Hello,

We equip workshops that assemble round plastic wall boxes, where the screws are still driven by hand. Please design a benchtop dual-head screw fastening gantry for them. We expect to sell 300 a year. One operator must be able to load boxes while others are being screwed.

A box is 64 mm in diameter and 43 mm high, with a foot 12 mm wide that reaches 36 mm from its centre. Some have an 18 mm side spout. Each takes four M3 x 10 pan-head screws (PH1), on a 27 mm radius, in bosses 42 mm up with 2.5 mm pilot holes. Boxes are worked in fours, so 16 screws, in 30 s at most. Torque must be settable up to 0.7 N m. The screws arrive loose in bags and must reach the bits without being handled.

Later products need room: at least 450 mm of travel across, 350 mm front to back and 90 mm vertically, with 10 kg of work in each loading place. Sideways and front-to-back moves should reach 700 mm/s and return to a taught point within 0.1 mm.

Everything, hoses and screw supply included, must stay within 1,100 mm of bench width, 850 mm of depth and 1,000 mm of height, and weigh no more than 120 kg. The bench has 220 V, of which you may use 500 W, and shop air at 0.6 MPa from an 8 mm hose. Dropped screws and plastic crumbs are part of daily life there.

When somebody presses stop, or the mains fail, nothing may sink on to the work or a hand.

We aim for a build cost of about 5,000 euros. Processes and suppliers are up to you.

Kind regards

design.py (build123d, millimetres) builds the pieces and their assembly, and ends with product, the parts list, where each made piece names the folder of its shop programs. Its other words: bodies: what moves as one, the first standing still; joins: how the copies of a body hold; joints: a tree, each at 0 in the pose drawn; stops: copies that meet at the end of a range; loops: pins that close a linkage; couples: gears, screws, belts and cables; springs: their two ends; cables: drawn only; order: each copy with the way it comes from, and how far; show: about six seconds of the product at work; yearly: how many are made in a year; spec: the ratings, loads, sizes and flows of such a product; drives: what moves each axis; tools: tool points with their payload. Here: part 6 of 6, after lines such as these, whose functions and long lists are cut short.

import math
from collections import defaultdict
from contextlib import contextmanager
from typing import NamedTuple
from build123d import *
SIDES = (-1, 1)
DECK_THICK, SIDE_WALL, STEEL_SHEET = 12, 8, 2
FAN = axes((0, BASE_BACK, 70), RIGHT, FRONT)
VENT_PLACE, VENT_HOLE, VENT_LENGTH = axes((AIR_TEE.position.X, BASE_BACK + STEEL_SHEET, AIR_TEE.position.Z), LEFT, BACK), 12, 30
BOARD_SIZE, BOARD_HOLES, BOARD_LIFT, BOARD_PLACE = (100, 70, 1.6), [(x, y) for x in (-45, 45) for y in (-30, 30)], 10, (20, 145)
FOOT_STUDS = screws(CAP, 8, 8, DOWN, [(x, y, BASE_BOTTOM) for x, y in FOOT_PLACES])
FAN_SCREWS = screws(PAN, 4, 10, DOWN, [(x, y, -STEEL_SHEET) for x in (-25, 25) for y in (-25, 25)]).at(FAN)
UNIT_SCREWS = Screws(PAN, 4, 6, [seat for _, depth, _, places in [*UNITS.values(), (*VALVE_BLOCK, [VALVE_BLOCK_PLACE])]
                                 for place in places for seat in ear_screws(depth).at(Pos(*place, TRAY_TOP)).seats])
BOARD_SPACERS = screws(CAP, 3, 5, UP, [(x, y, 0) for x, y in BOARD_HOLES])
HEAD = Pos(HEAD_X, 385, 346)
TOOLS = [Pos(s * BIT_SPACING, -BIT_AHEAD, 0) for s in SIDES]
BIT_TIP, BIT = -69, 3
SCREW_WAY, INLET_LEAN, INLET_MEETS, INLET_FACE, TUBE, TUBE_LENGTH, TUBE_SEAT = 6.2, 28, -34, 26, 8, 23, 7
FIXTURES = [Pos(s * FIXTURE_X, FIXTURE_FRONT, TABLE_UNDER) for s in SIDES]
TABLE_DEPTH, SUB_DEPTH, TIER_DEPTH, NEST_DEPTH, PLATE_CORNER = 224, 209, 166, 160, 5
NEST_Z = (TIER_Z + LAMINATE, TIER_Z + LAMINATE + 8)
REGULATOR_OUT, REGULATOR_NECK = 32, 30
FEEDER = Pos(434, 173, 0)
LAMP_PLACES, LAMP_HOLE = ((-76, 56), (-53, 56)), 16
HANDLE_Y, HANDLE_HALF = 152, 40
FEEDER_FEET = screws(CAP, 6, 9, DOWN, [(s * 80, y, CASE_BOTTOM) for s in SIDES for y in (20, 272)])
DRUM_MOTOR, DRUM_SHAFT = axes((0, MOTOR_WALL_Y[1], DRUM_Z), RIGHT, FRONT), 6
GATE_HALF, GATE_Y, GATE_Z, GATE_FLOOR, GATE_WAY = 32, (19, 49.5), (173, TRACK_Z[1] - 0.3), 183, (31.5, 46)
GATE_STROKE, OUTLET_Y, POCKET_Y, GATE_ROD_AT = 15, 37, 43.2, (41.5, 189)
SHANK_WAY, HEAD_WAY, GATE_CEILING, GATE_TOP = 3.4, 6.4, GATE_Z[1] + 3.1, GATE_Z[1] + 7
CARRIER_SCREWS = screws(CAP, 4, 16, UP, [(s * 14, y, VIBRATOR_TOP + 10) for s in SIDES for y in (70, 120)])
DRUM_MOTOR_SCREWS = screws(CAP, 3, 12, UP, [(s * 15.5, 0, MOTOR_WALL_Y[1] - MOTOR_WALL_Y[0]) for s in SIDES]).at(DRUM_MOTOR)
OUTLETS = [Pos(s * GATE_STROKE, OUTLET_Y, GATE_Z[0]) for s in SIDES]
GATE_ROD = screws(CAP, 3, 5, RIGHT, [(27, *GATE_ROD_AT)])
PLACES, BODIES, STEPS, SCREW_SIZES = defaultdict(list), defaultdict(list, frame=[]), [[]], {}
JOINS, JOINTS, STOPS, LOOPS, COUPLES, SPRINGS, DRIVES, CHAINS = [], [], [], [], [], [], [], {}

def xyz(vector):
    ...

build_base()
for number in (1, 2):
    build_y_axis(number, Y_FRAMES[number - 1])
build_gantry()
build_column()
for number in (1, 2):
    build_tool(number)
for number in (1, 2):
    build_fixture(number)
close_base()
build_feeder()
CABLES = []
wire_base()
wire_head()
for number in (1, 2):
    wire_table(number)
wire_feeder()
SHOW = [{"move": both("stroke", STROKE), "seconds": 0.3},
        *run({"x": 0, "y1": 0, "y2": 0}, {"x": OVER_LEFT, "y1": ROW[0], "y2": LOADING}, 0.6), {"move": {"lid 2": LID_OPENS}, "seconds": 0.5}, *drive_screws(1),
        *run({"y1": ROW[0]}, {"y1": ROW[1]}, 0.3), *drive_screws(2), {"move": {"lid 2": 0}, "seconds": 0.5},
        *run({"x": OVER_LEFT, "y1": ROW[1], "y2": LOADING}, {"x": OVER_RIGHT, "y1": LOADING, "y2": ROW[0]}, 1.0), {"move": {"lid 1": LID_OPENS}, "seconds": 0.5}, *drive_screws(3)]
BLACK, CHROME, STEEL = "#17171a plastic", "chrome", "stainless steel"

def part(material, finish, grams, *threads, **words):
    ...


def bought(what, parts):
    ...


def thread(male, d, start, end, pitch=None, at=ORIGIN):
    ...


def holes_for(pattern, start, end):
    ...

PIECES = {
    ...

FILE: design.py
    **bought("fuse block, six ways, 48 V 20 A", {"Fuse block": part("PA6", BLACK, 110)}),
    **bought("3/2 dump valve, vents without current, 24 V 2.5 W, with pressure switch and silencer", {"Dump valve": part("aluminium", "aluminium", 190)}),
    **bought("covered terminal strip, six ways, 24 V 6 A", {"Feeder terminals": part("PA6", "#8c8e90 plastic", 30)}),
    **bought("earth bar, eight ways", {"Earth bar": part("brass", "brass", 40)}),
    **bought("covered terminal block 250 V 16 A", {"Terminal block": part("PA6", "#8c8e90 plastic", 110)}),
    **bought("microstep drive 48 V 4.2 A, with brake output", {"Stepper drive": part("aluminium", "#202024 paint", 280)}),
    **bought("servo drive 48 V 6 A, 18 A peak", {"Spindle drive": part("aluminium", "#202024 paint", 620)}),
    **bought("enclosed power supply 230 V to 24 V 6.5 A", {"Logic supply": part("aluminium", "aluminium", 420)}),
    **bought("enclosed power supply 230 V to 48 V 16 A", {"Motor supply": part("aluminium", "aluminium", 1400)}),
    **bought("manifold with four spring-return 5/2 solenoid valves, 24 V 2.5 W each, two inlets and a blocking disc", {"Valve block": part("aluminium", "aluminium", 480)}),
    **bought("manifold with four 5/2 solenoid valves, 24 V 2.5 W each", {"Feeder valves": part("aluminium", "aluminium", 480)}),
    **bought("push-in union tee for tube 6, 1 MPa", {"Air tee": part("PBT", BLACK, 6)}),
    **bought("inline check valve, push-in for tube 6, 1 MPa, opens at 0.005 MPa", {"Check valve": part("PBT", BLACK, 6)}),
    **bought("lockable 3/2 hand valve with tee, push-in for tube 8, 1 MPa, vents when shut", {"Shop valve": part("PBT", "#b82a24 plastic", 60)}),
    **bought("push-button vent valve M12 x 1, closed by its spring, push-in for tube 6, 1 MPa", {"Vent button": part("brass", CHROME, 24, thread(True, VENT_HOLE, 0, -VENT_LENGTH, 1))}),
    **bought("panel nut M12 x 1", {"Vent nut": part("brass", "zinc steel", 3.5, thread(False, VENT_HOLE, 0, 3, 1))}),
    **bought("push-in grommet 7", {"Wire grommet": part("rubber", "black rubber", 0.1)}),
    **bought("push-in grommet 14", {"Hose grommet": part("rubber", "black rubber", 0.6)}),
    **bought("toothed locking ring terminal M4", {"Earth terminal": part("copper", "copper", 1.5)}),
    **bought("fan 60 x 15, 24 V 2 W", {"Fan": part("PBT", BLACK, 32, *holes_for(FAN_SCREWS.inside(FAN), 2, 17))}),
    **bought("hexagon spacer M3 x 10", {"Board spacer": part("brass", "brass", 1.8, thread(True, 3, 0, -BOARD_SPACERS.length), thread(False, 3, BOARD_LIFT, BOARD_LIFT - 6))}),
    **bought("rubber foot 30 x 24, stud M8", {"Foot": part("rubber", "black rubber", 26, thread(True, 8, 0, -FOOT_STUDS.length))}),
    **bought("rubber foot 24 x 33, stud M6", {"Feeder foot": part("rubber", "black rubber", 18, thread(True, 6, 0, -FEEDER_FEET.length))}),
    **bought("filter regulator G1/4 with gauge and elbows", {
        "Regulator": part("zinc", "#19191c paint", 230, thread(True, REGULATOR_NECK, -STEEL_SHEET, 8, 1.5, Pos(REGULATOR_OUT, 0))), "Regulator knob": part("POM", BLACK, 14),
        "Blue knob": part("POM", "#2468b0 plastic", 14), "Regulator bowl": part("PC", "clear", 11), "Regulator drain": part("POM", BLACK, 2),
        "Filter element": part("bronze", "#c9a468 plastic", 12), "Inlet elbow": part("PBT", BLACK, 20)}),
    **bought("panel nut M30 x 1.5", {"Regulator ring": part("POM", "#c02a28 plastic", 3.5, thread(False, REGULATOR_NECK, 0, 7, 1.5))}),
    **bought("linear feeder vibrator 24 V 10 W", {"Vibrator": part("steel", "#3a3c40 paint", 1400, *holes_for(CARRIER_SCREWS, 10, 18))}),
    **bought("worm gear motor 24 V 6 W, 20 rpm", {"Gear motor": part("zinc", "zinc steel", 165, *holes_for(DRUM_MOTOR_SCREWS.inside(DRUM_MOTOR), 8, 14)), "Gear motor shaft": part("steel", "steel", 7)}),
    **bought("air cylinder 10 x 15, front flange", {"Separator cylinder": part("aluminium", "aluminium", 22), "Separator rod": part("steel", "steel", 3.5, thread(True, 3, 0, -GATE_ROD.length))}),
    **bought("torque hinge 24 x 26, 0.3 N m", {"Hinge leaf": part("stainless steel", CHROME, 4.5), "Hinge flap": part("stainless steel", CHROME, 3.5)}),
    **bought("bow handle 80", {"Handle": part("steel", CHROME, 58, *[thread(False, 4, 0, 8, at=Pos(s * HANDLE_HALF, 0)) for s in SIDES])}),
    **bought("knob 14, stud M4", {"Lid knob": part("bakelite", BLACK, 3, thread(True, 4, 0, -6))}),

    **bought("touch screen controller 3 inch, 8 inputs, 8 outputs, 24 V 2 W", {"Touch screen": part("ABS", "#24282e plastic", 70)}),
    **{name: {"bought": f"{colour} signal lamp 16, 24 V 20 mA", **part("PC", finish, 8, thread(True, LAMP_HOLE, 0, -22, 1))}
       for name, colour, finish in (("Green lamp", "green", "#12804a plastic"), ("Red lamp", "red", "#7c1420 plastic"))},
    **bought("panel nut M16 x 1", {"Lamp nut": part("PA6", BLACK, 0.4, thread(False, LAMP_HOLE, 0, 3, 1))}),
    **bought("snap-in blanking plug 11", {"Small plug": part("PA6", "#f2f2f6 plastic", 0.4)}),
    **bought("snap-in blanking plug 21", {"Large plug": part("PA6", "#f2f2f6 plastic", 1)}),
}

product = {
    "name": "Dual-head screw fastening gantry",
    "yearly": 300,
    "pieces": PIECES,
    "bodies": dict(BODIES),
    "joins": JOINS,
    "joints": JOINTS,
    "stops": STOPS,
    "loops": LOOPS,
    "couples": COUPLES,
    "springs": SPRINGS,
    "drives": DRIVES,
    "tools": [*[{"on": f"Nest-{n}", "at": xyz((at * Pos(0, NEST_DEPTH / 2, NEST_Z[1])).position), "payload_kg": 10} for n, at in enumerate(FIXTURES, 1)],
              *[{"on": f"Bit-{n}", "at": xyz((HEAD * at * Pos(0, 0, BIT_TIP)).position), "payload_kg": 0.01} for n, at in enumerate(TOOLS, 1)]],
    "cables": CABLES,
    "order": STEPS[0],
    "show": SHOW,
    "spec": {"grams": 120000, "volts": 220, "watts": 500,
             "flows": [{"of": "air", "bar": 2, "in": xyz((FEEDER * outlet * Pos(0, 0, GATE_CEILING - GATE_Z[0] + 0.2)).position), "out": xyz((FEEDER * outlet * Pos(0, 0, TUBE_SEAT - TUBE_LENGTH + 2)).position),
                        "open": {"separator": at}, "bore": 4} for outlet, at in zip(OUTLETS, (-GATE_STROKE, 0))]},  # the blasts, through the separator
}
